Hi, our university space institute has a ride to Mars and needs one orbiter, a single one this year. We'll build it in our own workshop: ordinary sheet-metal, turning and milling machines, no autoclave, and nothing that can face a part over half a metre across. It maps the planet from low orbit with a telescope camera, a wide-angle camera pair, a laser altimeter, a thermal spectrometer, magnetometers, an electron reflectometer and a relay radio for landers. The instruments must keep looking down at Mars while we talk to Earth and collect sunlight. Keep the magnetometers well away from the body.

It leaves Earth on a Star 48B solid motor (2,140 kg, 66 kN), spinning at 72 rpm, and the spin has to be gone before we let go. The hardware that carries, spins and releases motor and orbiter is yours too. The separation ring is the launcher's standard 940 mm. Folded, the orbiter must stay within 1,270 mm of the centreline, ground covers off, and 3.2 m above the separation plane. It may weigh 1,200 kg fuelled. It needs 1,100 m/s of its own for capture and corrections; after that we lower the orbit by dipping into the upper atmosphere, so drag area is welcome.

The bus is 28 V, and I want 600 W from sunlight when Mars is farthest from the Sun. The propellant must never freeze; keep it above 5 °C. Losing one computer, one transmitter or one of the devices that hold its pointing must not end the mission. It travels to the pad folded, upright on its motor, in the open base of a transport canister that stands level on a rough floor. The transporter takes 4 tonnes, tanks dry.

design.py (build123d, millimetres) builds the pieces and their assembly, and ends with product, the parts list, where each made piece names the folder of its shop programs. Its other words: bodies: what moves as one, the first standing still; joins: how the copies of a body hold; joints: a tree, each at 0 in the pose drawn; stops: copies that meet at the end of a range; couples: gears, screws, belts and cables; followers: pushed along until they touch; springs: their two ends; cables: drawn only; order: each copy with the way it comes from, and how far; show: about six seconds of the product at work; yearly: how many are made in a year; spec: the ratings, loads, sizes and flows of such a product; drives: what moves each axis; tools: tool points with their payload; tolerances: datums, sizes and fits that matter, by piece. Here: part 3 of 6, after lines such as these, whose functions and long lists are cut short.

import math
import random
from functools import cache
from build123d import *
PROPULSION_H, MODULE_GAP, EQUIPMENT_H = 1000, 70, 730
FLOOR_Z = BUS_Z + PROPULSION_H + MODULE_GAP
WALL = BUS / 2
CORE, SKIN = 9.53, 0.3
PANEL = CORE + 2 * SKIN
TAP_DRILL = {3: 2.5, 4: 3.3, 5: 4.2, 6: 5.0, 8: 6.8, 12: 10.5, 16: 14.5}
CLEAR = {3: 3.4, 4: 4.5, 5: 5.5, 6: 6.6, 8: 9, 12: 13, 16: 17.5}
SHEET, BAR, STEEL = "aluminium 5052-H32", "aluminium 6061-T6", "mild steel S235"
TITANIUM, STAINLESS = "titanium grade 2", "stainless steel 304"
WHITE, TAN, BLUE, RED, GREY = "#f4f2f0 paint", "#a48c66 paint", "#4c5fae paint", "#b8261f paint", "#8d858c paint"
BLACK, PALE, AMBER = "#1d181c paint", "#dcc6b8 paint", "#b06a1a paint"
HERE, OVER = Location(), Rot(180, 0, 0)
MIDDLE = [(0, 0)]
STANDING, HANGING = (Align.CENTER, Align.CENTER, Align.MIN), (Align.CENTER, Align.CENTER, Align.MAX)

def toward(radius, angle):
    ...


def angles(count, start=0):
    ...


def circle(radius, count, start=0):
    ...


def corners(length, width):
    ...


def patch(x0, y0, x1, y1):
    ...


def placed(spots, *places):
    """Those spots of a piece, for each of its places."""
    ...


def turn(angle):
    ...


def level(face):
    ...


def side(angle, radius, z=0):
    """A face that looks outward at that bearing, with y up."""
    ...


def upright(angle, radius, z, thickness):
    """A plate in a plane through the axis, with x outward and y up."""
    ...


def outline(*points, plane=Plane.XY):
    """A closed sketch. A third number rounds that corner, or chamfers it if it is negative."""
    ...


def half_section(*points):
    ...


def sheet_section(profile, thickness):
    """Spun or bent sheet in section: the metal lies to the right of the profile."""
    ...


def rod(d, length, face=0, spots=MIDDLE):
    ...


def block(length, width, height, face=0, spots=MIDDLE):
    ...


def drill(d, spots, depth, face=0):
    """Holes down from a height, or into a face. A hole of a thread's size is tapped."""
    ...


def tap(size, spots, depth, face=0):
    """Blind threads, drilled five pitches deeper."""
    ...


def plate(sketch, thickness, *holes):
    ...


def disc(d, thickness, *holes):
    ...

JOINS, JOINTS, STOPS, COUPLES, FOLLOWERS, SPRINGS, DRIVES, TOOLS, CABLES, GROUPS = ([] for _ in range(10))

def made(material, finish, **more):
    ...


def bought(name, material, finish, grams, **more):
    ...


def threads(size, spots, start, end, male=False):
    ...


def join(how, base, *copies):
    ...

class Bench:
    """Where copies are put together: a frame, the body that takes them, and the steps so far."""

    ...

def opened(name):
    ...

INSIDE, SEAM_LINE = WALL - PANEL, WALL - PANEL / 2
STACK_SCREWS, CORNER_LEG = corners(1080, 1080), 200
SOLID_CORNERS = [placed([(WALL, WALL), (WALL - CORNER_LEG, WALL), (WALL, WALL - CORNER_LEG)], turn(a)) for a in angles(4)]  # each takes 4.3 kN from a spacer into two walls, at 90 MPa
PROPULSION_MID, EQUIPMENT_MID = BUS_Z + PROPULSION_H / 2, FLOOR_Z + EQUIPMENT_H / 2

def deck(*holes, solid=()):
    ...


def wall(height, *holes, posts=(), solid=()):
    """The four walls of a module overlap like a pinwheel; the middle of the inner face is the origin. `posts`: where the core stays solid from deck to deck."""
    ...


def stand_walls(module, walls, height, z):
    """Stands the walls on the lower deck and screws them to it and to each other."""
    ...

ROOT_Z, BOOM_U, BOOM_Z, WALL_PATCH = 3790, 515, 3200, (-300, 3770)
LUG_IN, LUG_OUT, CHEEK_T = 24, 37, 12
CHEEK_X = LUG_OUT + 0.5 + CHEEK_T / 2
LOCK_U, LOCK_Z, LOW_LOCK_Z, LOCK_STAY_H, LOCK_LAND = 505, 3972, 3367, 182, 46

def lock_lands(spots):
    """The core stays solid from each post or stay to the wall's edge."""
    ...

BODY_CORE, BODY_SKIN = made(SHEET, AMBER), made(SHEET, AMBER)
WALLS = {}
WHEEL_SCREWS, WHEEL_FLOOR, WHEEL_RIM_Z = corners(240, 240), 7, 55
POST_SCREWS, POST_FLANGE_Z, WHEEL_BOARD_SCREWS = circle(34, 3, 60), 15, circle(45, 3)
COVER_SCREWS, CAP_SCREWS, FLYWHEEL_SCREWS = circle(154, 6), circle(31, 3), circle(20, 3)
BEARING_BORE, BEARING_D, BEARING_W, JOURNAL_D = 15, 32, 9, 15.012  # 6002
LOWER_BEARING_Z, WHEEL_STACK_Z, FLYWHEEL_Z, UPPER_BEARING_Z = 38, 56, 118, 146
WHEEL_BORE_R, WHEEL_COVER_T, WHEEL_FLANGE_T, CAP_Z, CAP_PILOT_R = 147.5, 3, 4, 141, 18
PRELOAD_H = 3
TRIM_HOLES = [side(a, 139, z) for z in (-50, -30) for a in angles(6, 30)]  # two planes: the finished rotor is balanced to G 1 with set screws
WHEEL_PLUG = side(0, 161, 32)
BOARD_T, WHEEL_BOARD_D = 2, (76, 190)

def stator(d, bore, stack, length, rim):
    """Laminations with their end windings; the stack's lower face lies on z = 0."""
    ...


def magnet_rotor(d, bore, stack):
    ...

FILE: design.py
@made(STAINLESS, "stainless steel")
def make_flywheel():
    """A heavy rim on a conical web: 27 N m s at 4500 rpm."""
    with BuildPart() as wheel:
        revolve(half_section((12, 0, -0.4), (42, 0), (129, -22), (129, -58, -0.5), (139, -58, -0.5), (139, -19, -0.5), (129, -19), (34, 5), (12, 5, -0.4)), Axis.Z)
        drill(CLEAR[4], FLYWHEEL_SCREWS, 5, 5)
        for place in TRIM_HOLES:
            drill(4, MIDDLE, 12, place)
    return wheel.part


@made(BAR, BLACK)
def make_wheel_cover():  # keeps dust out and vents
    """Its spigot in the base and its bore for the cap line the upper bearing up with the lower."""
    spigot, flange, roof = WHEEL_BORE_R - 0.03, WHEEL_RIM_Z + WHEEL_FLANGE_T, CAP_Z - WHEEL_COVER_T
    with BuildPart() as cover:
        revolve(half_section((143, WHEEL_RIM_Z - 4), (spigot, WHEEL_RIM_Z - 4, -0.5), (spigot, WHEEL_RIM_Z), (161, WHEEL_RIM_Z), (161, flange, -0.5), (146, flange), (146, 116, 10), (48, CAP_Z, 20),
                             (CAP_PILOT_R, CAP_Z, -0.5), (CAP_PILOT_R, roof), (47, roof, 17), (143, 113.5, 7)), Axis.Z)
        drill(CLEAR[4], COVER_SCREWS, WHEEL_FLANGE_T, flange)
        drill(CLEAR[4], CAP_SCREWS, WHEEL_COVER_T, CAP_Z)
    return cover.part


@bought("wave spring for bearing 6002, 5 free and 3 fitted, 60 N", "stainless spring steel", "stainless steel", 3)
def make_wheel_spring():
    return disc(31.8, PRELOAD_H, (27.2, MIDDLE))


@made(BAR, "aluminium")
def make_wheel_cap():
    """The upper bearing floats in it under the wave spring; it also carries the plug of the vent."""
    seat = UPPER_BEARING_Z + BEARING_W + PRELOAD_H - CAP_Z
    with BuildPart() as cap:
        revolve(half_section((BEARING_D / 2 + 0.01, -3, -0.4), (CAP_PILOT_R - 0.02, -3, -0.4), (CAP_PILOT_R - 0.02, 0), (39, 0, -0.5), (39, 8, -0.5), (22, 8), (22, 28, -4), (0, 28), (0, seat + 3), (13.5, seat + 3), (13.5, seat),
                             (BEARING_D / 2 + 0.01, seat)), Axis.Z)
        drill(4, CAP_SCREWS, 8, 8)
        drill(8, MIDDLE, 25 - seat, 28)
    return cap.part


def add_wheel(host, name, place):
    wheel = host.aside("wheel", place)
    wheel.put("Wheel base")
    post = wheel.put("Wheel post")
    wheel.screws(4, 14, POST_SCREWS, POST_FLANGE_Z)
    wheel.put("Wheel board", POST_FLANGE_Z)
    wheel.screws(3, 8, WHEEL_BOARD_SCREWS, POST_FLANGE_Z + BOARD_T)
    wheel.put("Connector", WHEEL_PLUG, (0, 0, 20))
    spinner = wheel.aside("wheel shaft", body=name)
    shaft = spinner.put("Wheel shaft")
    rotor = spinner.put("Wheel rotor", WHEEL_STACK_Z, (0, 0, -40), glue=shaft)
    spinner.put("Flywheel", FLYWHEEL_Z)
    spinner.screws(4, 12, FLYWHEEL_SCREWS, FLYWHEEL_Z + 5)
    for hole in TRIM_HOLES[::8]:
        spinner.set_screw(4, 8, Pos(0, 0, FLYWHEEL_Z) * hole * Pos(0, 0, -1))
    outer = []
    for z, way in ((LOWER_BEARING_Z, -20), (UPPER_BEARING_Z, 20)):
        inner = spinner.copy("Bearing inner ring", z)
        outer.append(wheel.copy("Bearing outer ring", z))
        spinner.step([inner, outer[-1]], (0, 0, way))
        join("press", shaft, inner)
    wound = wheel.put("Wheel stator", WHEEL_STACK_Z, glue=post)
    wheel.fit(spinner, (0, 0, 60))
    wheel.put("Wheel spring", UPPER_BEARING_Z + BEARING_W)
    lid = wheel.aside("wheel cover", CAP_Z)
    lid.put("Wheel cover", -CAP_Z)
    lid.put("Wheel cap")
    lid.screws(4, 10, CAP_SCREWS, Pos(0, 0, -WHEEL_COVER_T) * OVER)
    lid.screws(8, 10, MIDDLE, 28)
    wheel.fit(lid, (0, 0, 120))
    wheel.screws(4, 12, COVER_SCREWS, WHEEL_RIM_Z + WHEEL_FLANGE_T)
    join("glue", post, outer[0])
    host.fit(wheel, (0, 0, 60))
    host.at(place).screws(5, 16, WHEEL_SCREWS, WHEEL_FLOOR)
    wheel.joint(name, "hinge", "separation", (0, 0, 1))
    DRIVES.append({"joint": name, "by": [wound, rotor], "rated": 0.2, "peak": 0.4, "speed": 27000})
    WHEELS[name] = wheel


# ================================================================ electronics
BOX_W, BOX_L, BOX_FLANGE, BOX_SCREWS = 170, 260, 6, corners(150, 240)
TRAY_H, TRAY_FLOOR, TRAY_WALL, TRAY_SEAT, LID_T = 44, 3, 6, 9.35, 1.52
REST, REST_L = round(TRAY_SEAT - TRAY_FLOOR, 2), 140
CARD_W, CARD_L, CARD_SCREWS = 140, 190, corners(126, 176)
PLUG_Z = 29
TRAY_PLUGS, POWER_PLUGS = ([side(a, BOX_W / 2, PLUG_Z) * Pos(u, 0) for a in (0, 180) for u in row] for row in ((-40, 40), (-66, -22, 22, 66)))


def bosses(spots, radius, length, width, wall):
    """The room in a tray, less a boss in each corner."""
    with BuildSketch() as room:
        Rectangle(length - 2 * wall, width - 2 * wall)
        with Locations(*[(x + math.copysign(20, x), y + math.copysign(20, y)) for x, y in spots]):
            Rectangle(40 + 2 * radius, 40 + 2 * radius, mode=Mode.SUBTRACT)
        fillet(room.vertices(), 6.5)
    return room.sketch


def tray_case(plugs):
    with BuildPart() as tray:
        block(BOX_W, BOX_L, TRAY_H)
        fillet(tray.edges().filter_by(Axis.Z), 8)
        extrude(bosses(BOX_SCREWS, 10, BOX_W, BOX_L, TRAY_WALL).moved(level(TRAY_SEAT)), TRAY_H, mode=Mode.SUBTRACT)
        extrude(bosses(CARD_SCREWS, 4, BOX_W, CARD_L + 20, TRAY_WALL).moved(level(TRAY_FLOOR)), TRAY_H, mode=Mode.SUBTRACT)
        drill(CLEAR[5], BOX_SCREWS, TRAY_H, TRAY_H)
        drill(3, CARD_SCREWS, TRAY_SEAT, TRAY_SEAT)
        for place in plugs:
            drill(16, MIDDLE, TRAY_WALL, place)
    return tray.part


@made(BAR, BLACK)
def make_tray():
    return tray_case(TRAY_PLUGS)


@made(BAR, BLACK)
def make_power_tray():
    return tray_case(POWER_PLUGS)


@made(SHEET, BLACK)
def make_tray_lid():
    return plate(outline(*[(*c, 8) for c in corners(BOX_W, BOX_L)]), LID_T, (CLEAR[5], BOX_SCREWS))


@made("phenolic laminate", "#8a5a2c plastic")
def make_card_rest():
    """Carries a long edge of the board between its screws."""
    with BuildPart() as rest:
        block(REST, REST, REST_L)
    return rest.part


def card():
    return plate(outline(*corners(CARD_W, CARD_L)), BOARD_T, (3.2, CARD_SCREWS))


@made("FR4", "green")
def make_gimbal_board():
    return card()


@made("FR4", "green")
def make_power_board():
    return card()


@made("FR4", "green")
def make_load_board():
    return card()


@made("FR4", "green")
def make_pyro_board():
    return card()


def add_trays(host, boards, place):
    """One tray, or two on each other under the same screws."""
    for k, board in enumerate(boards):
        tray = host.aside("tray", place * Pos(0, 0, k * (TRAY_H + LID_T)))
        piece, plugs = ("Power tray", POWER_PLUGS) if board in ("Power board", "Load board") else ("Tray", TRAY_PLUGS)
        case = tray.put(piece)
        for way in (-1, 1):
            tray.put("Card rest", Pos(way * CARD_W / 2, REST_L / 2, TRAY_FLOOR + REST / 2) * Rot(90, 0, 0), (0, 60, 0), glue=case)
        tray.put(board, TRAY_SEAT)
        tray.screws(3, 8, CARD_SCREWS, TRAY_SEAT + BOARD_T)
        for plug in plugs:
            tray.put("Connector", plug, (0, 0, 20))
        tray.put("Tray lid", TRAY_H)
        host.fit(tray, (0, 0, 60))
        SOCKETS.setdefault(board, []).append([tray.at(plug) for plug in plugs])
    host.at(place).screws(5, 10 + 45 * len(boards), BOX_SCREWS, len(boards) * (TRAY_H + LID_T))


SOCKETS = {}


def unit_case(height, slices):
    """A flanged case of stacked slices, each with a D-type plug at one end."""
    with BuildPart() as case:
        block(BOX_W, BOX_L, BOX_FLANGE)
        block(BOX_W, BOX_L - 44, height)
        for k in range(slices):
            z = BOX_FLANGE + (height - BOX_FLANGE) * (k + 0.5) / slices
            block(66, 13, 18, side(270, BOX_L / 2 - 22, z))
        drill(CLEAR[5], BOX_SCREWS, BOX_FLANGE, BOX_FLANGE)
    return case.part


@bought("flight computer, 16 bit, 28 V, 14 W", "aluminium case", BLACK, 9500)
def make_computer():
    return unit_case(150, 4)


@bought("controls interface unit with sensor inputs, 28 V, 10 W", "aluminium case", BLACK, 8500)
def make_interface_unit():
    return unit_case(140, 4)


@bought("payload data unit, 28 V, 12 W", "aluminium case", BLACK, 9000)
def make_payload_data_unit():
    return unit_case(150, 5)


@bought("solid-state recorder, 0.75 Gbit, 28 V, 8 W", "aluminium case", BLACK, 5500)
def make_recorder():
    return unit_case(100, 2)


@bought("X-band transponder with command detector, 28 V, 13 W", "aluminium case", "gold", 4500)
def make_transponder():
    return unit_case(90, 3)


@bought("inertial unit, three gyros and four accelerometers, 28 V, 24 W", "aluminium case", BLACK, 11000)
def make_inertial_unit():
    return unit_case(150, 1)


@bought("ultra-stable oscillator, 28 V, 3 W", "aluminium case", "gold", 1300)
def make_oscillator():
    return unit_case(60, 1)


@bought("charge and series regulator, 28 V, 35 A, takes at most 17.5 A from either wing", "aluminium case", BLACK, 14000)
def make_charge_regulator():
    return unit_case(150, 3)


@bought("telemetry unit, 28 V, 8 W", "aluminium case", BLACK, 6500)
def make_telemetry_unit():
    return unit_case(120, 4)


def add_unit(host, piece, place):
    name = host.put(piece, place)
    host.at(place).screws(5, 16, BOX_SCREWS, BOX_FLANGE)
    return name


# ================================================================ equipment module
BAYS = [Pos(u, v) for v in (-160, 160) for u in (-290, 290)]
TRAY_BAYS = [Pos(0, v) for v in (-175, 175)]
UNITS = {0: ("Charge regulator", "Inertial unit", "Inertial unit", "Recorder"), 90: ("Computer", "Computer", "Interface unit", "Interface unit"),
         180: ("Transponder", "Transponder", "Oscillator", "Telemetry unit"), 270: ("Payload data unit", "Telemetry unit", "Recorder", "Recorder")}
TRAYS = {0: (["Power board", "Load board"], ["Gimbal board", "Load board"]), 270: (["Gimbal board"], ["Gimbal board"])}
DISH_LOCK_Z, BOOM_LOCK_U, BOOM_LOCK_Z = 4120, 450, 4590

WING_LOCKS, DISH_LOCK, DISH_POST_SCREWS = [(u, LOCK_Z - EQUIPMENT_MID) for u in (-LOCK_U, LOCK_U)], Pos(0, DISH_LOCK_Z - EQUIPMENT_MID), circle(31, 4, 45)
BOOM_LOCK = Pos(BOOM_LOCK_U, BOOM_LOCK_Z - EQUIPMENT_MID) * turn(-90)  # its stay lies level, against the spin's pull along the wall
SAFING_PLUG = (-480, LOCK_Z - EQUIPMENT_MID)
PYRO_TRAY, YAW_WHEEL, SKEW_MOUNT = Pos(230, 250), Pos(190, -190), Pos(-176, 84) * turn(45)
SKEW, SKEW_RIB_T, SKEW_RIB_SCREWS, SKEW_H = math.degrees(math.acos(1 / math.sqrt(3))), 9.53, corners(140, 240), 160
SKEW_FACE = Pos(0, 0, SKEW_H) * Rot(0, SKEW, 0)
FLOOR_WAYS = [(460, 0), (0, -460), (-400, 400)]
BEAM_T, BEAM_H, BEAM_FOOT, BEAM_Y, BEAM_SCREWS = 9.53, 40, 30, (-330, 330), (-450, 0, 450)  # on them the floor sags 12 at 5.4 g, of the 26 that it lies over the gas lines
BEAM_HOLES = [(x, y) for x in BEAM_SCREWS for y in BEAM_Y]

EQUIPMENT_FLOOR = deck((CLEAR[8], STACK_SCREWS), (5, placed(WHEEL_SCREWS, YAW_WHEEL) + placed(BOX_SCREWS, PYRO_TRAY)), (CLEAR[5], placed(SKEW_RIB_SCREWS, SKEW_MOUNT) + BEAM_HOLES), (70, FLOOR_WAYS),
                       solid=[*SOLID_CORNERS, *[patch(-WALL, y - 8, WALL, y + 8) for y in BEAM_Y]])
POWER_WALL = wall(EQUIPMENT_H, (5, placed(BOX_SCREWS, *BAYS, *TRAY_BAYS)))
DRIVER_WALL = wall(EQUIPMENT_H, (5, placed(BOX_SCREWS, *BAYS, *TRAY_BAYS)), (CLEAR[8], WING_LOCKS), solid=lock_lands(WING_LOCKS))
COMPUTER_WALL = wall(EQUIPMENT_H, (5, placed(BOX_SCREWS, *BAYS) + WHEEL_SCREWS), (CLEAR[8], WING_LOCKS), solid=lock_lands(WING_LOCKS))
RADIO_WALL = wall(EQUIPMENT_H, (5, placed(BOX_SCREWS, *BAYS) + WHEEL_SCREWS), (CLEAR[8], placed(MIDDLE, BOOM_LOCK)),
                  (6, placed(DISH_POST_SCREWS, DISH_LOCK) + placed([(0, -LOCK_STAY_H)], BOOM_LOCK)), (16, [SAFING_PLUG]),
                  solid=[corners(130, EQUIPMENT_H), placed(patch(-70, -LOCK_STAY_H - LOCK_LAND, LOCK_LAND, WALL - BOOM_LOCK_U), BOOM_LOCK)])


@BODY_CORE
def make_equipment_floor_core():
    return EQUIPMENT_FLOOR.core()


@BODY_SKIN
def make_equipment_floor_skin():
    return EQUIPMENT_FLOOR.skin()


@BODY_CORE
def make_power_wall_core():
    return POWER_WALL.core()


@BODY_SKIN
def make_power_wall_skin():
    return POWER_WALL.skin()


@BODY_CORE
def make_driver_wall_core():
    return DRIVER_WALL.core()


@BODY_SKIN
def make_driver_wall_skin():
    return DRIVER_WALL.skin()


@BODY_CORE
def make_computer_wall_core():
    return COMPUTER_WALL.core()


@BODY_SKIN
def make_computer_wall_skin():
    return COMPUTER_WALL.skin()


@BODY_CORE
def make_radio_wall_core():
    return RADIO_WALL.core()


@BODY_SKIN
def make_radio_wall_skin():
    return RADIO_WALL.skin()


@made(SHEET, "aluminium")
def make_skew_rib():
    (x, y), slope = toward(150, -SKEW), Pos(0, SKEW_H, SKEW_RIB_T / 2) * side(90 - SKEW, 0)
    with BuildPart() as rib:
        extrude(outline((-110, 0), (100, 0), (100, 20), (x, SKEW_H + y), (-x, SKEW_H - y), (-110, SKEW_H - y - 16)), SKEW_RIB_T)
        extrude(outline((-85, 32, 10), (48, 32, 10), (-85, 222, 10)), SKEW_RIB_T, mode=Mode.SUBTRACT)
        tap(5, [(u, 0) for u, _ in WHEEL_SCREWS[:2]], 11, slope)
        tap(5, [(u, 0) for u, _ in SKEW_RIB_SCREWS[:2]], 12, side(270, 0, SKEW_RIB_T / 2))
    return rib.part


@made(SHEET, "aluminium")
def make_floor_beam():
    """Hangs under the floor, and stands over the walls on both its ends; the harness passes under it."""
    end = WALL - 1
    half = [(end, 0), (end, -MODULE_GAP), (end - BEAM_FOOT, -MODULE_GAP), (end - BEAM_FOOT, -BEAM_H, 15)]
    with BuildPart() as beam:
        extrude(outline(*half[::-1], *[(-p[0], *p[1:]) for p in half]), BEAM_T)
        tap(5, [(x, 0) for x in BEAM_SCREWS], 12, side(90, 0, BEAM_T / 2))
    return beam.part


@made(BAR, "aluminium")
def make_module_spacer():
    with BuildPart() as spacer:
        revolve(half_section((4.5, 0), (15, 0, -0.5), (15, MODULE_GAP, -0.5), (4.5, MODULE_GAP)), Axis.Z)
    return spacer.part


def build_equipment(orbiter):
    module = orbiter.aside("equipment module")
    floor = module.sandwich("Equipment floor", FLOOR_Z)
    for y in BEAM_Y:
        floor.put("Floor beam", Pos(0, y, 0) * upright(0, 0, 0, BEAM_T), (0, -60, 0))
    floor.screws(5, 20, BEAM_HOLES, PANEL)
    add_wheel(floor, "wheel z", YAW_WHEEL * Pos(0, 0, PANEL) * turn(90))
    skew = floor.at(SKEW_MOUNT * Pos(0, 0, PANEL))
    for _, v in SKEW_RIB_SCREWS[1:3]:
        skew.put("Skew rib", Pos(0, v, 0) * upright(0, 0, 0, SKEW_RIB_T), (0, 60, 0))
    skew.screws(5, 20, SKEW_RIB_SCREWS, Pos(0, 0, -PANEL) * OVER)
    add_wheel(skew, "wheel skew", SKEW_FACE * turn(180))
    add_trays(floor, ["Pyro board"] * 2, PYRO_TRAY * Pos(0, 0, PANEL))
    module.fit(floor, (0, 0, 50))
    walls = []
    for a, name in zip(angles(4), ("Power wall", "Computer wall", "Radio wall", "Driver wall")):
        group = WALLS["equipment", a] = module.sandwich(name, side(a, INSIDE, EQUIPMENT_MID))
        inner = group.at(Rot(0, 180, 0))
        for piece, bay in zip(UNITS[a], BAYS):
            add_unit(inner, piece, bay * turn(180))
        for boards, bay in zip(TRAYS.get(a, ()), TRAY_BAYS):
            add_trays(inner, boards, bay)
        if a not in TRAYS:
            add_wheel(inner, "wheel y" if a == 90 else "wheel x", turn(-90))
        outer = group.at(PANEL)
        for k, spot in enumerate(WING_LOCKS * (a in WINGS.values()), 1):
            add_lock(outer.at(Pos(*spot)), f"{'near' if a == 270 else 'far'} lock {k}")
        if a == 180:
            add_lock(outer.at(BOOM_LOCK), "boom lock")
            add_dish_lock(outer.at(DISH_LOCK))
            outer.put("Connector", Pos(*SAFING_PLUG), (0, 0, 20))
        walls.append(group)
    stand_walls(module, walls, EQUIPMENT_H, FLOOR_Z)
    orbiter.put_all("Module spacer", STACK_SCREWS, FLOOR_Z - MODULE_GAP)
    orbiter.fit(module, (0, 0, 100))
    orbiter.screws(8, MODULE_GAP + 20, STACK_SCREWS, FLOOR_Z + PANEL)
    for name in LOCKS:
        if name != "dish lock":
            stay_lock(orbiter, name)


WHEELS = {}


# ================================================================ gimbal actuator, six alike, with its rear face on z = 0
REAR_R, REAR_T, PILOT_D, CABLE_BORE = 41, 12, 30, 22
REAR_HOLES = circle(REAR_R, 8, 45)  # a gimbal's second actuator hangs on all eight, which hold 224 N m by friction
REAR_SCREWS = REAR_HOLES[::2]
ENCODER_SCREWS, ENCODER_D, DISC_Z, DISC_T, DISC_SEAT = circle(34.5, 3), (30, 78), 16.5, 0.46, 25  # the discs run 1 over the sensors
CODE_R, CODE_SLOTS, CODE_SEAT, INDEX_R = 26, 48, 45, 19  # the code turns with the motor: 0.009 degrees a count at the output
SLIP_RING = "slip ring capsule 22 x 107, 36 gold circuits of 2 A and a coaxial rotary joint to 12 GHz"
STACK_Z, STACK_L, SEAT_Z, FLANGE_T, FLANGE_D, FLANGE_SCREWS = 26, 15, 78, 9, 115, circle(51, 6, 30)
INPUT_Z, INPUT_SCREWS, HUB_WEB = 44.5, circle(17.75, 3), 4.5
FACE_Z, OUTPUT_Z, OUTPUT_SCREWS = 99, 104, circle(28.5, 12, 30)  # they hold 245 N m by friction, against the drive's peak of 210
LEAD_WAY, LEAD_PLUG_L = side(90, 48, 19), 20
RATIO = 200
REDUCER = "strain wave reducer, hollow hat unit 25, high-torque series, 200 to 1, 87 N m, peak 229, bore 29"
STEPPER = f"frameless three-phase stepper motor 85 x {STACK_L}, bore 51, 1.5 N m, 28 V, 0.85 A"
BRACKET_T, BRACKET_W, BRACKET_R, HEEL, RISE, DISH_RISE = 6.35, 98, 45, 60, 70, 130


@made(BAR, BLACK)
def make_actuator_housing():
    with BuildPart() as housing:
        revolve(half_section((CABLE_BORE / 2, -3, -1), (PILOT_D / 2 - 0.1, -3, -0.5), (PILOT_D / 2 - 0.1, 0), (48, 0, -1), (48, SEAT_Z - 10), (FLANGE_D / 2, SEAT_Z - 10, -0.5), (FLANGE_D / 2, SEAT_Z, -0.5),
                             (45.02, SEAT_Z, -0.8), (45.02, 49), (42.53, 49, -0.8), (42.53, STACK_Z), (41.3, STACK_Z), (41.3, REAR_T), (28, REAR_T), (28, 5), (CABLE_BORE / 2, 5, -1)), Axis.Z)
        drill(4, FLANGE_SCREWS, 10, SEAT_Z)
        drill(4, REAR_HOLES, 7.5, OVER)
        drill(TAP_DRILL[4], REAR_HOLES, REAR_T - 2, OVER)  # the drill's point stays 1 under the floor
        drill(3, ENCODER_SCREWS, REAR_T, REAR_T)
        drill(12, MIDDLE, 8, LEAD_WAY)
    return housing.part


@made("FR4", "green")
def make_encoder_board():
    return disc(ENCODER_D[1], BOARD_T, (ENCODER_D[0], MIDDLE), (3.2, ENCODER_SCREWS))


@made(STAINLESS, "stainless steel")
def make_encoder_disc():
    with BuildPart() as code:
        add(disc(60, DISC_T, (CODE_SEAT + 0.1, MIDDLE)))
        with PolarLocations(CODE_R, CODE_SLOTS):
            Box(4, 1.7, 2, mode=Mode.SUBTRACT)
    return code.part


@made(STAINLESS, "stainless steel")
def make_index_disc():
    """Turns with the output, inside the code disc: three absolute marks."""
    return disc(42, DISC_T, (DISC_SEAT + 0.1, MIDDLE), (2.4, [toward(INDEX_R, a) for a in (0, 100, 230)]))


@bought("circular connector M12 x 1.5, 12 pins, keyed, with its cable plug and strain relief, 2 A", "aluminium", "nickel", 20, threads=threads(12, MIDDLE, 0, -7, True))
def make_actuator_plug():
    with BuildPart() as connector:
        revolve(half_section((0, -7), (6, -7, -0.6), (6, 0), (7.5, 0), (7.5, 3), (6, 3), (6, 5), (7.5, 5, -0.5), (7.5, 14, -0.5), (4, LEAD_PLUG_L), (0, LEAD_PLUG_L)), Axis.Z)
    return connector.part


@bought(SLIP_RING, "aluminium case", BLACK, 70)
def make_slip_ring_case():
    with BuildPart() as case:
        rod(CABLE_BORE - 0.1, OUTPUT_Z + 3 - 24, 24)
        drill(12.2, MIDDLE, 60, Pos(0, 0, 24) * OVER)
    return case.part


@bought(SLIP_RING, "gold rings on a moulded core", "gold", 25)
def make_slip_ring_core():
    with BuildPart() as core:
        rod(CABLE_BORE - 0.1, 5)
        rod(12, 83.8)
    return core.part


@bought(STEPPER, "laminated silicon steel and copper", "copper", 380)
def make_gimbal_stator():
    return stator(85, 63, STACK_L, STACK_L + 11, 2.2)


@bought(STEPPER, "steel ring with magnets", "nickel", 145)
def make_gimbal_rotor():
    return magnet_rotor(61.8, 51, STACK_L)


@made(BAR, "aluminium")
def make_rotor_hub():
    with BuildPart() as hub:
        revolve(half_section((21.5, DISC_Z), (CODE_SEAT / 2, DISC_Z), (CODE_SEAT / 2, DISC_Z + DISC_T), (23.6, DISC_Z + DISC_T), (23.6, STACK_Z - 2), (25.48, STACK_Z - 2, -0.5), (25.48, STACK_Z + STACK_L + 2), (28, STACK_Z + STACK_L + 2), (28, INPUT_Z + 3, -0.5), (21.02, INPUT_Z + 3, -0.4), (21.02, INPUT_Z),
                             (14.5, INPUT_Z), (14.5, INPUT_Z - HUB_WEB), (21.5, INPUT_Z - HUB_WEB)), Axis.Z)
        drill(CLEAR[3], INPUT_SCREWS, HUB_WEB, INPUT_Z)
    return hub.part


@bought(REDUCER, "stainless steel", "grey steel", 1428)
def make_reducer_housing():
    with BuildPart() as case:
        revolve(half_section((18, SEAT_Z - 27.5), (45, SEAT_Z - 27.5, -0.8), (45, SEAT_Z), (FLANGE_D / 2, SEAT_Z), (FLANGE_D / 2, SEAT_Z + FLANGE_T), (45, SEAT_Z + FLANGE_T), (45, FACE_Z - 1, -0.8),
                             (38.45, FACE_Z - 1), (38.45, SEAT_Z + 2), (18, SEAT_Z + 2)), Axis.Z)
        drill(CLEAR[4], FLANGE_SCREWS, FLANGE_T, SEAT_Z + FLANGE_T)
    return case.part


@bought(REDUCER, "bearing steel", "bright steel", 420, threads=threads(4, OUTPUT_SCREWS, FACE_Z, FACE_Z - 10))
def make_reducer_output():
    with BuildPart() as output:
        revolve(half_section((18, SEAT_Z + 2.3), (38, SEAT_Z + 2.3, -0.5), (38, FACE_Z, -0.5), (20, FACE_Z, -0.3), (20, FACE_Z - 3), (18, FACE_Z - 3)), Axis.Z)
        drill(4, OUTPUT_SCREWS, 10, FACE_Z)
    return output.part


@bought(REDUCER, "stainless steel", "bright steel", 200, threads=threads(3, INPUT_SCREWS, INPUT_Z, INPUT_Z + 5))
def make_reducer_input():
    with BuildPart() as shaft:
        revolve(half_section((14.5, INPUT_Z), (21, INPUT_Z, -0.3), (21, SEAT_Z - 27.9), (17.5, SEAT_Z - 27.9), (17.5, FACE_Z - 4), (14.5, FACE_Z - 4)), Axis.Z)
        drill(3, INPUT_SCREWS, 5, INPUT_Z + 5)
    return shaft.part


@made(BAR, "aluminium")
def make_cable_tube():
    """Turns with the output, and carries the slip ring and the index disc."""
    with BuildPart() as liner:
        revolve(half_section((CABLE_BORE / 2, DISC_Z - 2, -0.5), (DISC_SEAT / 2, DISC_Z - 2, -0.3), (DISC_SEAT / 2, DISC_Z + DISC_T), (13.5, DISC_Z + DISC_T), (13.5, FACE_Z - 2.5), (19.98, FACE_Z - 2.5, -0.4),
                             (19.98, FACE_Z), (38, FACE_Z, -0.4), (38, OUTPUT_Z, -0.4), (PILOT_D / 2 - 0.1, OUTPUT_Z), (PILOT_D / 2 - 0.1, OUTPUT_Z + 3, -0.5), (CABLE_BORE / 2, OUTPUT_Z + 3, -1)), Axis.Z)
        drill(CLEAR[4], OUTPUT_SCREWS, OUTPUT_Z - FACE_Z, OUTPUT_Z)
    return liner.part


def bracket_face(rise):
    return Pos(BRACKET_T - HEEL, 0, rise) * Rot(0, 90, 0)


def bracket_profile(rise):
    return [(BRACKET_T - HEEL, rise + BRACKET_W / 2), (BRACKET_T - HEEL, BRACKET_T, 10), (BRACKET_R, BRACKET_T)]


def bracket(rise, holes):
    """An angle between an actuator's output, on z = 0, and the next link."""
    with BuildPart() as angle:
        extrude(sheet_section(bracket_profile(rise), BRACKET_T), BRACKET_W / 2, both=True)
        fillet(angle.edges().filter_by(Axis.Z).group_by(Axis.X)[-1], BRACKET_R)
        fillet(angle.edges().filter_by(Axis.X).group_by(Axis.Z)[-1], BRACKET_R)
        for face, screws in ((BRACKET_T, OUTPUT_SCREWS), (bracket_face(rise), holes)):
            drill(PILOT_D, MIDDLE, BRACKET_T, face)
            drill(CLEAR[4], screws, BRACKET_T, face)
    return angle.part


@made(SHEET, BLACK)
def make_gimbal_bracket():
    return bracket(RISE, REAR_HOLES)


@made(SHEET, BLACK)
def make_dish_bracket():
    return bracket(DISH_RISE, REAR_SCREWS)


def actuator(host, name, clock, angle_piece, travel, former=None, **more):
    """Builds one actuator with the bracket on its output, as a group at the host's origin."""
    unit = host.aside("actuator")
    gear = unit.aside("reducer")
    output, rotor = gear.at(turn(clock), name), gear.at(body=name + " rotor")
    flex, wave = output.copy("Reducer output"), rotor.copy("Reducer input")
    gear.step([gear.copy("Reducer housing"), flex, wave], (0, 0, 60))
    hub = rotor.put("Rotor hub", way=(0, 0, -30))
    rotor.screws(3, 8, INPUT_SCREWS, Pos(0, 0, INPUT_Z - HUB_WEB) * OVER)
    magnets = rotor.put("Gimbal rotor", STACK_Z, (0, 0, -30), glue=hub)
    liner = output.put("Cable tube", way=(0, 0, 100))
    rotor.put("Encoder disc", DISC_Z, (0, 0, -20), glue=hub)
    output.put("Index disc", DISC_Z, (0, 0, -20), glue=liner)
    housing = unit.put("Actuator housing")
    unit.put("Encoder board", REAR_T)
    unit.screws(3, 8, ENCODER_SCREWS, REAR_T + BOARD_T)
    unit.put("Actuator plug", LEAD_WAY, (0, 0, 20))
    wound = unit.put("Gimbal stator", STACK_Z, glue=housing)
    unit.fit(gear, (0, 0, 80))
    unit.screws(4, 16, FLANGE_SCREWS, SEAT_Z + FLANGE_T)
    core, case = unit.copy("Slip ring core"), unit.at(body=name).copy("Slip ring case")
    unit.step([core, case], (0, 0, 120))
    join("glue", housing, core)
    join("glue", liner, case)
    link = unit.at(turn(clock) * Pos(0, 0, OUTPUT_Z), name)
    unit.former = former and link.put(*former)
    link.put(angle_piece, glue=[unit.former] * bool(former))
    link.screws(4, 20, OUTPUT_SCREWS, BRACKET_T)
    unit.joint(name, "hinge", host.body, (0, 0, 1), travel, **more)
    unit.joint(name + " rotor", "hinge", host.body, (0, 0, 1))
    COUPLES.append({"follows": name + " rotor", "drive": name, "ratio": -RATIO, "between": [wave, flex], "unit": True})
    DRIVES.append({"joint": name, "by": [wound, magnets], "rated": 87, "peak": 210, "speed": 1})  # peak: the stepper's 1.5 N m through 200 to 1, at 70%
    unit.link = link
    ACTUATORS[name] = unit
    return unit


def gimbal(host, names, clocks, last_piece, travels, former=None, **more):
    """Two actuators at right angles; gives their group, the second actuator and the last link."""
    first = actuator(host, names[0], clocks[0], "Gimbal bracket", travels[0], former, **more)
    mount = first.link.at(bracket_face(RISE))
    second = actuator(mount, names[1], clocks[1], last_piece, travels[1], **more)
    first.fit(second, (0, 0, 130))
    mount.screws(4, 12, REAR_HOLES, Pos(0, 0, -BRACKET_T) * OVER)
    return first, second, Bench(second.link.frame, names[1], first.steps)


ACTUATORS = {}


# ================================================================ spring hinges
def torsion_spring(wire, mean, turns, leg):
    """The coil lies along +x from the origin and is shown as a ring; both legs point to -y."""
    length = turns * (wire + 0.2)
    with BuildPart() as spring:
        with Locations(side(0, -wire / 2)):
            Cylinder((mean + wire) / 2, length + wire, align=STANDING)
            Cylinder((mean - wire) / 2, length + wire, align=STANDING, mode=Mode.SUBTRACT)
        for x, z in ((0, -mean / 2), (length, mean / 2)):
            rod(wire - 0.02, leg, Pos(x, 0, z) * Rot(90, 0, 0))
    return spring.part


def damper_case(d, length, pin, screw):
    """Stands on z = 0, with a lug for one screw."""
    with BuildPart() as case:
        rod(d, length)
        with BuildSketch():
            SlotCenterPoint((screw[0] / 2, screw[1] / 2), screw, 9)
        extrude(amount=4)
        drill(pin + 0.1, MIDDLE, length - 4, OVER)
        drill(CLEAR[4], [screw], 4, 4)
    return case.part


FLAT = 0.6


def damper_shaft(pin, inside, length, flat):
    """`flat`: the side and the distance of the flat for the set screw."""
    with BuildPart() as shaft:
        revolve(half_section((0, inside), (pin / 2 - 0.01, inside), (pin / 2 - 0.01, -length, -0.8), (0, -length)), Axis.Z)
        with Locations((0, flat[0] * pin / 2, -flat[1])):
            Box(pin, 2 * FLAT, 0.6 * pin, mode=Mode.SUBTRACT)
    return shaft.part


def taper_pin(pin, inside, length, stroke):
    """Its nose tapers 1 in 10. The hole lies a little beyond the hinge's stop."""
    radius = pin / 2 - 0.01
    with BuildPart() as plunger:
        revolve(half_section((0, inside), (radius, inside), (radius, stroke - length), (radius - stroke / 20, -length, -0.3), (0, -length)), Axis.Z)
    return plunger.part


def add_latch(face, name, piece, screw, stroke, catch):
    """The sprung pin rides on the other half of a hinge, and drops into its hole when the hinge is open."""
    case, pin = face.copy(f"{piece} case"), face.at(body=name).copy(f"{piece} pin")
    face.step([case, pin], (0, 0, 30))
    face.screws(4, 10, [screw], 4)
    face.joint(name, "slide", face.body, (0, 0, -1), [0, stroke])
    FOLLOWERS.append({"joint": name, "between": [pin, catch], "toward": 1})


# ---------------------------------------------------------------- root hinge of a wing or the boom: x is its axis, y points away from the wall
ROOT_PIN, STOP_R, CRADLE_T, LUG_W, LUG_TOP, LUG_CORNER = 12, 30, 10, 44, 18, 10
LUG_X = (LUG_IN + LUG_OUT) / 2
ROOT_SPRING, ROOT_SPRING_X = (3, 30, 8.5, 48), -21.5
TIE_PIN = (-38, ROOT_SPRING[1] / 2 + ROOT_SPRING[0] / 2 + 4)
ROOT_DAMPER_SCREW, CHEEK_FACE = (-27, -8), CHEEK_X + CHEEK_T / 2
ROOT_DAMPER = "rotary viscous damper with potentiometer and heater, shaft 12, 300 N m s"
ROOT_LATCH_PIN, ROOT_LATCH_R, ROOT_LATCH_SCREW, ROOT_LATCH_STROKE = 8, 16, (0, 17), 10  # the main engine's burn asks 57 N m of it
ROOT_LATCH = "flanged spring plunger, hardened taper pin 8, stroke 10, 15 N"


def latch_place(swing):
    return turn(swing - 90) * Pos(ROOT_LATCH_R, 0)


def cheek(reach, swing, taps, lean):
    """Lies flat, its x along the hinge's y; the cradle meets one of its edges at each end of the swing. Its foot is cut `lean` degrees aslant."""
    normal, along = Vector(toward(1, swing - 90)), Vector(toward(1, swing))
    stop, foot = normal * STOP_R, turn(-lean)
    with BuildPart() as part:
        with BuildSketch():
            with BuildLine():
                Polyline(stop + along * 3, stop + along * (STOP_R + 2), *placed([(-reach, taps[1] + 18), (-reach, taps[0] - 15)], foot), (-66, -STOP_R), (-3, -STOP_R))
                TangentArc((-3, -STOP_R), stop + along * 3, tangent=(1, 0))
            make_face()
            fillet(vertices().sort_by_distance((-66, -STOP_R, 0))[0], 12)
        extrude(amount=CHEEK_T / 2, both=True)
        drill(ROOT_PIN + 0.03, MIDDLE, CHEEK_T, CHEEK_T / 2)
        drill(7.98, [TIE_PIN], CHEEK_T, CHEEK_T / 2)
        drill(ROOT_LATCH_PIN + 0.1, placed(MIDDLE, latch_place(swing)), CHEEK_T, CHEEK_T / 2)
        drill(4, [ROOT_DAMPER_SCREW, *placed([ROOT_LATCH_SCREW], latch_place(swing))], CHEEK_T, CHEEK_T / 2)
        tap(5, [(-z, 0) for z in taps], 12, foot * side(180, reach))
    return part.part


@made(BAR, "aluminium")
def make_root_cheek():
    return cheek(*ROOT_HINGE[1:5])


@made(BAR, "aluminium")
def make_boom_cheek():
    return cheek(*BOOM_HINGE[1:5])


@made(BAR, "aluminium")
def make_cradle():
    wire, mean = ROOT_SPRING[:2]
    with BuildPart() as cradle:
        rod(FLANGE_D, CRADLE_T, -STOP_R - CRADLE_T)
        block(LUG_OUT - LUG_IN, LUG_W, STOP_R + LUG_TOP, -STOP_R, [(-LUG_X, 0), (LUG_X, 0)])
        fillet(cradle.edges().filter_by(Axis.X).group_by(Axis.Z)[-1], LUG_CORNER)
        rod(11, STOP_R - (mean + wire) / 2, -STOP_R, [(ROOT_SPRING_X + 2, -44)])  # the spring's leg bears on this
        with BuildSketch(Plane.XY.offset(-STOP_R)):  # the actuator's pilot slides into its seat as the wing goes onto its locks
            SlotCenterPoint((0, FLANGE_D / 2), (0, 0), PILOT_D)
        extrude(amount=-CRADLE_T, mode=Mode.SUBTRACT)
        drill(CLEAR[4], REAR_SCREWS, CRADLE_T, -STOP_R)
        drill(ROOT_PIN + 0.03, MIDDLE, 2 * LUG_OUT, side(0, LUG_OUT))
        drill(ROOT_LATCH_PIN - 0.1, [(-0.15, -ROOT_LATCH_R)], LUG_OUT - LUG_IN, side(0, LUG_OUT))
        drill(5, [(LUG_X, 0)], LUG_TOP, LUG_TOP)
    return cradle.part


@made("spring steel", "steel")
def make_root_spring():
    return torsion_spring(*ROOT_SPRING)


@made("acetal (POM)", "white plastic")
def make_root_arbor():
    return disc(24, 31, (12.2, MIDDLE))


@bought(ROOT_DAMPER, "titanium", "titanium", 320)
def make_root_damper_case():
    return damper_case(38, 44, ROOT_PIN, (-ROOT_DAMPER_SCREW[0], ROOT_DAMPER_SCREW[1]))


@bought(ROOT_DAMPER, "stainless steel", "stainless steel", 130)
def make_root_damper_shaft():
    return damper_shaft(ROOT_PIN, 39.8, 2 * CHEEK_FACE, (1, CHEEK_FACE + LUG_X))


@bought(ROOT_LATCH, "stainless steel", "stainless steel", 45)
def make_root_latch_case():
    return damper_case(16, 38, ROOT_LATCH_PIN, ROOT_LATCH_SCREW)


@bought(ROOT_LATCH, "hardened stainless steel", "bright steel", 18)
def make_root_latch_pin():
    return taper_pin(ROOT_LATCH_PIN, 33.8, CHEEK_FACE - LUG_OUT, ROOT_LATCH_STROKE)


def root_hinge(host, bearing, name, frame, sizes):
    piece, reach, swing, taps, lean, after = sizes
    hinge = Bench(side(bearing, 0) * frame, host.body).aside("root hinge")
    moving = hinge.at(body=name)
    cradle = moving.put("Cradle")
    coil = hinge.aside("root spring")
    coil.put("Root arbor", side(0, 0.3 - LUG_IN))
    spring = coil.put("Root spring", Pos(ROOT_SPRING_X, 0, 0), (50, 0, 0))
    hinge.fit(coil, (0, 0, 50))
    cheeks = [hinge.put(piece, side(0, way * CHEEK_X), (0, 0, way * 40)) for way in (-1, 1)]
    join("press", hinge.standard("Tie pin", "ISO2338 8x100", [TIE_PIN], side(0, -50), 110)[0], *cheeks)
    damper = hinge.at(side(180, CHEEK_FACE))
    case = damper.copy("Root damper case")
    damper.step([case, damper.at(body=name).copy("Root damper shaft")], (0, 0, 110))
    damper.screws(4, 12, [(-ROOT_DAMPER_SCREW[0], ROOT_DAMPER_SCREW[1])], 4)
    moving.set_screw(5, 10, Pos(LUG_X, 0, ROOT_PIN / 2 - FLAT + 10))
    add_latch(hinge.at(side(0, CHEEK_FACE) * latch_place(swing)), f"{name} latch", "Root latch", ROOT_LATCH_SCREW, ROOT_LATCH_STROKE, cradle)
    host.fit(hinge, (0, 60, 0))
    Bench(hinge.frame, host.body, host.steps).screws(5, 20, [(x, z) for x in (-CHEEK_X, CHEEK_X) for z in taps], Rot(-lean, 0, 0) * side(270, reach + PANEL))
    hinge.joint(name, "hinge", host.body, (1, 0, 0), [0, swing], after=after(name))
    STOPS.extend({"joint": name, "at": end, "between": [cradle, cheeks[0]]} for end in (0, swing))
    wire, mean, turns, leg = ROOT_SPRING
    SPRINGS.append({"copy": spring, "from": [name, hinge.point(ROOT_SPRING_X, -leg, -mean / 2)], "to": [host.body, hinge.point(ROOT_SPRING_X + turns * (wire + 0.2), -leg, mean / 2)]})


# ---------------------------------------------------------------- panel hinge: x is its axis, the leaf lies toward -y, under z = 0
LEAF_W, LEAF_L, LEAF_T, LEAF_EDGE, EAR_R, HEEL_TOP, HINGE_PIN = 64, 90, 12, 15.5, 11, -3, 8
EARS = ((-32, -24), (15.7, 23.7))
LEAF_SCREWS, LEAF_DAMPER_SCREW = [(-22, -65), (22, -65)], (-26, -6)
LEAF_DOWELS = [(-22, -80), (22, -80)]  # a round dowel and a diamond pin; all holes of a hinge line are reamed in one jig, which keeps its two pins in line
DOWEL_D, DOWEL_L, DIAMOND_D, DIAMOND_LAND, DIAMOND_FLANK = 3, 20, 2.99, 0.6, 30
DOWEL_HOLE, DOWEL_ZONE = 3.02, 0.04  # the panel's holes, and the position of the leaf's
PANEL_SPRING, SPRING_POCKET = (2, 18, 10.5, 35), (28, 42)
POCKET_DEPTH = (PANEL_SPRING[0] + PANEL_SPRING[1]) / 2
PANEL_SPRING_X = -PANEL_SPRING[2] * (PANEL_SPRING[0] + 0.2) / 2
FRAME_BAR, FRAME_SEAT, FRAME_GRIP = 6.35, 9, 32
PANEL_DAMPER = "rotary viscous damper, shaft 8, 40 N m s"
PANEL_SENSOR = "hinge potentiometer 5 kohm, shaft 8"
LATCH_PIN, LATCH_Y, LATCH_Z, LATCH_STROKE = 5, 6.5, LEAF_DAMPER_SCREW[1], 7  # the main engine's burn asks 17 N m of each at the yoke
LATCH_SCREW, PANEL_SHAFT_FLAT = (-LEAF_DAMPER_SCREW[0] - LATCH_Y, 0), (-1, LEAF_W / 2 - sum(EARS[0]) / 2)
PANEL_LATCH = "flanged spring plunger, hardened taper pin 5, stroke 7, 8 N"


def leaf():
    """At 180 degrees the heel of each ear meets the other leaf's front edge."""
    (a, b), (c, d), half, e, r = *EARS, LEAF_W / 2, LEAF_EDGE, 3.3
    with BuildSketch(Plane.YZ) as profile:
        Polygon((-LEAF_L, -LEAF_T), (e, -LEAF_T), (e, HEEL_TOP), (0, HEEL_TOP), (0, 0), (-LEAF_L, 0), align=None)
        Circle(EAR_R)
        fillet([profile.vertices().sort_by_distance(spot)[0] for spot in ((-EAR_R, 0, 0), (EAR_R, HEEL_TOP, 0))], r)
    with BuildPart() as part:
        extrude(outline((-half, -LEAF_L, 8), (half, -LEAF_L, 8), (half, -e), (d, -e, r), (d, e, 3.5), (c, e), (c, -e, r), (b, -e, r), (b, e, 3.5), (a, e)), LEAF_T, both=True)
        extrude(profile.sketch, half, both=True, mode=Mode.INTERSECT)
        extrude(outline(*[(x, y - SPRING_POCKET[1] / 2, r) for x, y in corners(*SPRING_POCKET)]), -POCKET_DEPTH, mode=Mode.SUBTRACT)
        drill(HINGE_PIN + 0.03, MIDDLE, LEAF_W, side(0, half))
        drill(3, [((a + b) / 2, 0)], EAR_R, EAR_R)
        drill(LATCH_PIN + 0.1, [(LATCH_Y, LATCH_Z)], b - a, side(180, half))
        drill(LATCH_PIN - 0.1, placed([(LATCH_Y, LATCH_Z)], turn(-0.6)), d - c, side(0, d))
        tap(4, [(-LEAF_DAMPER_SCREW[0], LEAF_DAMPER_SCREW[1])], 8, side(180, half))
    return part.part


@made(BAR, WHITE)
def make_hinge_leaf():
    with BuildPart() as part:
        add(leaf())
        drill(4, LEAF_SCREWS, LEAF_T)
        drill(2.98, LEAF_DOWELS, LEAF_T)
    return part.part


@made(BAR, WHITE)
def make_flap_leaf():
    with BuildPart() as part:
        add(leaf())
        with BuildSketch():
            with Locations((0, -LEAF_L)):
                SlotCenterToCenter(2 * FRAME_GRIP + 1, FRAME_BAR + 0.25, 90)
        extrude(amount=-FRAME_SEAT, mode=Mode.SUBTRACT)
    return part.part


@bought("diamond locating pin 3 m6 x 20, head 3 g6 x 8 with lands of 0.6", "hardened stainless steel", "bright steel", 1)
def make_diamond_pin():
    """Its lands face along y and clock the leaf; along x, toward the round dowel, it gives 0.07 either way."""
    slope, lead = math.tan(math.radians(DIAMOND_FLANK)), -DOWEL_D / 10
    waist = DIAMOND_LAND / 2 + slope * math.sqrt(DIAMOND_D ** 2 - DIAMOND_LAND ** 2) / 2
    with BuildPart() as pin:
        revolve(half_section((0, 0), (DOWEL_D / 2, 0, lead), (DOWEL_D / 2, LEAF_T), (DIAMOND_D / 2, LEAF_T), (DIAMOND_D / 2, DOWEL_L, lead), (0, DOWEL_L)), Axis.Z)
        with BuildSketch(Plane.XY.offset(LEAF_T)):
            Circle(DOWEL_D)
            Polygon((waist, 0), (0, waist / slope), (-waist, 0), (0, -waist / slope), align=None, mode=Mode.SUBTRACT)
        extrude(amount=DOWEL_L - LEAF_T, mode=Mode.SUBTRACT)
    return pin.part


@made("spring steel", "steel")
def make_panel_spring():
    return torsion_spring(*PANEL_SPRING)


@made("acetal (POM)", "white plastic")
def make_panel_arbor():
    return disc(14.2, 30, (8.2, MIDDLE))


@bought(PANEL_DAMPER, "titanium", "#d8d0d0 paint", 70)
def make_panel_damper_case():
    return damper_case(20, 34, HINGE_PIN, (-LEAF_DAMPER_SCREW[0], LEAF_DAMPER_SCREW[1]))


@bought(PANEL_DAMPER, "stainless steel", "stainless steel", 35)
def make_panel_damper_shaft():
    return damper_shaft(HINGE_PIN, 29.8, LEAF_W, PANEL_SHAFT_FLAT)


@bought(PANEL_SENSOR, "aluminium", "#d8d0d0 paint", 30)
def make_potentiometer_case():
    return damper_case(20, 20, HINGE_PIN, (-LEAF_DAMPER_SCREW[0], LEAF_DAMPER_SCREW[1]))


@bought(PANEL_SENSOR, "stainless steel", "stainless steel", 30)
def make_potentiometer_shaft():
    return damper_shaft(HINGE_PIN, 15.8, LEAF_W, PANEL_SHAFT_FLAT)


@bought(PANEL_LATCH, "stainless steel", "#d8d0d0 paint", 16)
def make_panel_latch_case():
    return damper_case(11, 26, LATCH_PIN, LATCH_SCREW)


@bought(PANEL_LATCH, "hardened stainless steel", "bright steel", 5)
def make_panel_latch_pin():
    return taper_pin(LATCH_PIN, 21.8, LEAF_W / 2 - EARS[1][1], LATCH_STROKE)


def panel_hinge(host, name, number, place, unit):
    """One hinge, closed, as a group. Its pin is the shaft of a damper or a potentiometer, or on the flap a dowel."""
    hinge = host.aside("panel hinge", place)
    moving = hinge.at(Rot(0, 180, 0), name)
    fixed = hinge.put("Hinge leaf")
    coil = hinge.aside("panel spring")
    coil.put("Panel arbor", side(0, -15))
    spring = coil.put("Panel spring", Pos(PANEL_SPRING_X, 0, 0), (50, 0, 0))
    hinge.fit(coil, (0, 0, 40))
    hinge.leaf = moving.put("Hinge leaf" if unit else "Flap leaf", way=(0, 0, -40))
    for bench, part in ((hinge, fixed), (moving, hinge.leaf))[:1 + bool(unit)]:
        under = Rot(0, 180, 0)
        join("press", part, *bench.standard("Leaf dowel", f"ISO2338 {DOWEL_D}x{DOWEL_L}", LEAF_DOWELS[:1], under, 30), *bench.put_all("Diamond pin", LEAF_DOWELS[1:], under, 30))
    end = hinge.at(side(180, LEAF_W / 2))
    if unit:
        end.step([end.copy(f"{unit} case"), end.at(body=name).copy(f"{unit} shaft")], (0, 0, 75))
        end.screws(4, 10, [(-LEAF_DAMPER_SCREW[0], LEAF_DAMPER_SCREW[1])], 4)
    else:
        moving.standard("Flap pin", "ISO2338 8x60", MIDDLE, side(180, -29), 75)
    moving.set_screw(3, 6, Pos(sum(EARS[0]) / 2, 0, HINGE_PIN / 2 - FLAT * bool(unit) + 6))
    add_latch(moving.at(side(180, LEAF_W / 2) * Pos(LATCH_Y, LATCH_Z)), f"{name} latch {number}", "Panel latch", LATCH_SCREW, LATCH_STROKE, fixed)
    _, mean, _, leg = PANEL_SPRING
    SPRINGS.append({"copy": spring, "from": [host.body, hinge.point(PANEL_SPRING_X, -leg, -mean / 2)], "to": [name, hinge.point(-PANEL_SPRING_X, -leg, mean / 2)]})
    hinge.stop = [fixed, hinge.leaf]
    return hinge


def hinge_line(host, name, frame, apart, units, after):
    """A pair of hinges, screwed to the host's panel from behind."""
    line = host.at(frame)
    hinges = [panel_hinge(line, name, k, Pos(x, 0, 0), unit) for k, x, unit in zip((1, 2), (-apart, apart), units)]
    for hinge in hinges:
        host.fit(hinge, (0, 0, 60))
    line.joint(name, "hinge", host.body, (-1, 0, 0), [0, 180], after=after)
    STOPS.extend({"joint": name, "at": end, "between": hinges[0].stop} for end in (0, 180))
    return hinges


def screw_leaves(bench, frame, apart, doubler=False):
    """Screws through a panel into the two leaves that lie on its far face."""
    for x in (-apart, apart):
        face = bench.at(frame * Pos(x, 0, LEAF_T + PANEL))
        if doubler:
            face.put("Hinge doubler")
        face.screws(4, 20, LEAF_SCREWS, DOUBLER_T * doubler)


DOUBLER_T = 1.52


@made(SHEET, WHITE)
def make_hinge_doubler():
    return plate(outline((-36, -OVERHANG), (-36, -LEAF_L, 12), (36, -LEAF_L, 12), (36, -OVERHANG)), DOUBLER_T, (CLEAR[4], LEAF_SCREWS), (26, [(0, -45)]))


# ---------------------------------------------------------------- launch lock
# Depths count from 1 above the top of the post's cup. Cones take the load along the wall; disc springs under the cup keep 2 kN on them, and kick the panel off.
# The puller's pin goes in without load, while the springs' ring lies on its floor; two jack screws are then run up to their heads, and lift it 2.4.
ROD_D, ROD_IN, PULL_IN, PULL_PIN, PULL_STROKE, POST_HEAD, POST_BORE, POST_D = 12, 45, 36, 6.35, 27, 50, 21.5, 26
LOCK_CONE_D, LOCK_CONE_H, LOCK_FLANGE_H = 30, 5, 7
CUP_D, CUP_H, CUP_SCREW_IN, CUP_SPRING_H = 40.1, 12, 7, 6.2
CUP_IN, JACK_RING_T, JACK_LIFT, JACK_L, JACK_SCREWS = 1 + CUP_H, 6.35, 2.4, 25, circle(17.5, 2)
JACK_IN = CUP_IN + CUP_SPRING_H + JACK_RING_T
DISH_POST_FOOT = (78, 8)
LOCK_STAY_T, LOCK_STAY_IN = 4.76, 78
PULLER = "pyrotechnic pin puller actuator, pin 6.35, stroke 27, two initiators"


def lock_cone(base):
    """The corners of a male cone, from its base down to its tip."""
    return (LOCK_CONE_D / 2, base), ((LOCK_CONE_D - LOCK_CONE_H) / 2, base - LOCK_CONE_H)


def lock_seat(base):
    """The cup that takes it, from its floor up to its mouth."""
    return [(r - 0.5, z - 1) for r, z in lock_cone(base)[::-1]]


def lock_post(length, foot, *radius):
    """`foot`: the corners from the wall up to the neck; `radius` rounds the neck under the head."""
    mouth, seat, floor, back = (length - depth for depth in (2, JACK_IN + JACK_LIFT, ROD_IN + 3, JACK_IN + JACK_L))
    with BuildPart() as post:
        revolve(half_section((0, 0), *foot, (POST_D / 2, back, *radius), (POST_HEAD / 2, back), (POST_HEAD / 2, mouth, -0.5), (CUP_D / 2 + 0.05, mouth, -0.5), (CUP_D / 2 + 0.05, seat),
                             (POST_BORE / 2, seat), (POST_BORE / 2, floor), (0, floor)), Axis.Z)
        drill(4, JACK_SCREWS, seat - back, seat)
        drill(3, MIDDLE, 6, side(0, POST_HEAD / 2, length - CUP_SCREW_IN))
        drill(12, MIDDLE, POST_HEAD / 2, side(90, POST_HEAD / 2, length - PULL_IN))
        drill(6.5, MIDDLE, POST_HEAD / 2, side(270, POST_HEAD / 2, length - PULL_IN))
    return post.part


@made(BAR, "aluminium")
def make_lock_post():
    with BuildPart() as post:
        add(lock_post(POST_L, [(POST_D / 2, 0, -0.5)], 0.8))
        tap(8, MIDDLE, 18, OVER)
        tap(6, MIDDLE, 13, side(270, POST_D / 2, POST_L - LOCK_STAY_IN))
    return post.part


@made(BAR, "aluminium")
def make_dish_post():
    """Short enough to stand on a flange, without a stay."""
    d, flange = DISH_POST_FOOT
    with BuildPart() as post:
        add(lock_post(DISH_POST_L, [(d / 2, 0, -0.5), (d / 2, flange, -0.5), (POST_D / 2, flange)]))
        drill(CLEAR[6], DISH_POST_SCREWS, flange, flange)
    return post.part


@made(STAINLESS, "stainless steel")
def make_jack_ring():
    return disc(CUP_D - 0.3, JACK_RING_T, (POST_BORE, MIDDLE))


@made(STAINLESS, "stainless steel")
def make_lock_cup():
    """A set screw in its groove keeps it in the post after the release."""
    r, (floor, mouth) = CUP_D / 2, lock_seat(0)
    with BuildPart() as cup:
        revolve(half_section((11, -CUP_IN), (r, -CUP_IN, -0.5), (r, -10.5), (r - 1.5, -10.5), (r - 1.5, -5), (r, -5), (r, mouth[1], -0.5), mouth, floor, (11, floor[1])), Axis.Z)
    return cup.part

@bought("three disc springs DIN 2093 B 40 in series, 8 free and 6.2 fitted, 2 kN", "spring steel", "blackened steel", 33)
def make_lock_spring():
    return disc(40, CUP_SPRING_H, (20.4, MIDDLE))


@made(BAR, "aluminium")
def make_lock_bush():
    """Stands in the inner panel, between the post's cup and the rod's cone."""
    top = PANEL + LOCK_FLANGE_H
    (base, tip), (floor, mouth) = lock_cone(0), lock_seat(top + 1)
    with BuildPart() as bush:
        revolve(half_section((10, tip[1]), tip, base, (base[0], PANEL), (21, PANEL), (21, top, -0.5), mouth, floor, (10, floor[1])), Axis.Z)
    return bush.part


def lock_stay_profile():
    return [(0, -LOCK_STAY_H - 13), (0, 22 - LOCK_STAY_H, 10), (POST_L - LOCK_STAY_IN - 27, -POST_D / 2, 10), (POST_L - LOCK_STAY_IN + 14, -POST_D / 2)]


@made(SHEET, "aluminium")
def make_lock_stay():
    """Props the post against the stage's thrust and clocks it; x is the post's axis."""
    with BuildPart() as stay:
        extrude(sheet_section(lock_stay_profile(), LOCK_STAY_T), 15, both=True)
        drill(CLEAR[6], MIDDLE, LOCK_STAY_T, side(0, LOCK_STAY_T, -LOCK_STAY_H))
        drill(CLEAR[6], [(POST_L - LOCK_STAY_IN, 0)], LOCK_STAY_T, -POST_D / 2)
    return stay.part


def lock_rod(cone, *top):
    """Its shank ends in the post. It is fixed in a jig taken from the posts, with a gauge pin through its hole."""
    base, tip = lock_cone(cone)
    with BuildPart() as bolt:
        revolve(half_section((0, -ROD_IN), (ROD_D / 2, -ROD_IN, -1.5), (ROD_D / 2, tip[1]), tip, base, *top, (0, top[-1][1])), Axis.Z)
        drill(7.4, [(0, 0.5)], ROD_D, side(90, ROD_D / 2, -PULL_IN))  # the disc springs draw the hole's far side against the pin, and take up 0.6 either way
    return bolt.part


@made(STAINLESS, "stainless steel")
def make_wing_lock_rod():
    collar = PANEL + 2 * LEAF_T
    return lock_rod(PANEL + LOCK_FLANGE_H + 1, (LOCK_CONE_D / 2, collar, -0.5), (9.95, collar), (9.95, collar + CORE, -0.4))


@made(STAINLESS, "stainless steel")
def make_ear_lock_rod():
    """Screwed to the ear of the amplifier box, or of the boom's collar."""
    with BuildPart() as bolt:
        add(lock_rod(0, (LOCK_CONE_D / 2, EAR_COLLAR, -0.5)))
        tap(6, MIDDLE, 13, EAR_COLLAR)
    return bolt.part


@bought(PULLER, "stainless steel", "stainless steel", 190, threads=threads(12, MIDDLE, 0, -11, True))
def make_pin_puller_case():
    with BuildPart() as case:
        revolve(half_section((3.22, -11), (6, -11, -0.8), (6, 0), (12, 0), (12, 44, -2), (7, 44), (7, 58), (0, 58), (0, 12 + PULL_STROKE), (7, 12 + PULL_STROKE), (7, 4), (3.22, 4)), Axis.Z)
    return case.part


@bought(PULLER, "stainless steel", "bright steel", 20)
def make_pin_puller_pin():
    with BuildPart() as pin:
        revolve(half_section((0, -POST_HEAD / 2 - 16), (PULL_PIN / 2, -POST_HEAD / 2 - 16, -1.2), (PULL_PIN / 2, 4), (6.95, 4), (6.95, 12), (0, 12)), Axis.Z)
    return pin.part


def add_lock(foot, name):
    foot.put("Lock post")
    foot.screws(8, 25, MIDDLE, Pos(0, 0, -PANEL) * OVER)
    add_cup(foot.at(POST_L), name)


def add_dish_lock(foot):
    foot.put("Dish post")
    foot.screws(6, 16, DISH_POST_SCREWS, DISH_POST_FOOT[1])
    add_cup(foot.at(DISH_POST_L), "dish lock")


def add_cup(top, name):
    top.put("Jack ring", -JACK_IN)
    top.put("Lock spring", -CUP_IN - CUP_SPRING_H)
    top.put("Lock cup")
    top.set_screw(3, 6, side(0, CUP_D / 2 - 1.5 + 6, -CUP_SCREW_IN))
    LOCKS[name] = top.frame


def stay_lock(orbiter, name):
    stay = Bench(LOCKS[name] * Plane((0, 0, -POST_L), (0, 0, 1), (0, 1, 0)).location, orbiter.body, orbiter.steps)
    stay.put("Lock stay", way=(30, 0, -80))
    stay.screws(6, 14, MIDDLE, side(0, LOCK_STAY_T, -LOCK_STAY_H))
    stay.screws(6, 16, MIDDLE, Pos(POST_L - LOCK_STAY_IN, 0, -POST_D / 2 - LOCK_STAY_T) * OVER)


def puller_seat(name):
    return LOCKS[name] * side(90, POST_HEAD / 2, -PULL_IN)


def set_lock(orbiter, name, *way_out):
    """`way_out`: from behind the post's head into the open, in the frame of its jack screws."""
    add_puller(Bench(puller_seat(name), orbiter.body, orbiter.steps), name)
    for x, y in JACK_SCREWS:
        Bench(LOCKS[name], orbiter.body, orbiter.steps).screws(4, JACK_L, [(x, y)], Pos(0, 0, -JACK_IN - JACK_L) * OVER, [(math.copysign(30, x), 0, 0), *way_out])


def add_puller(seat, name, *then):
    parts = [seat.copy("Pin puller case"), seat.at(body=name).copy("Pin puller pin")]
    seat.step(parts, (0, 0, 48), *then)
    seat.joint(name, "slide", seat.body, (0, 0, 1), [0, PULL_STROKE])
    DRIVES.append({"joint": name, "by": parts, "rated": 2000, "peak": 2000, "speed": 2000})  # a charge draws the pin once, and nothing drives it back


LOCKS = {}


# ================================================================ wings; in a wing's frame x runs along the wall, y is the height and z the distance from the axis
WINGS = {"near": 270, "far": 90}
PANEL_W, PANEL_TOP, PANEL_LOW, TONGUE_W, TONGUE_LOW, PANEL_FACE = 1854, 4620, 3200, 1300, 2980, 840
OVERHANG, HINGE_U, FLAP_U, SKIN_JOINT = 20, 505, 360, 3880
OUTER_D = PANEL_FACE - PANEL
INNER_D = OUTER_D - 2 * LEAF_T - PANEL
YOKE_D = INNER_D - 2 * LEAF_T - PANEL
POST_L = INNER_D - WALL
ROOT_D = YOKE_D - HEEL
LIFT = 2200  # clear of the stage
WING_LOCK_NUMBERS = (1, 2, 3, 4)
FLYING = {**opened("band"), "separation": LIFT}
ROOT_FRAME = Plane((0, ROOT_Z, ROOT_D), (-1, 0, 0), (0, 1, 0)).location
ELBOW_FRAME = Plane((0, TONGUE_LOW - OVERHANG, INNER_D - LEAF_T), (-1, 0, 0), (0, 0, 1)).location
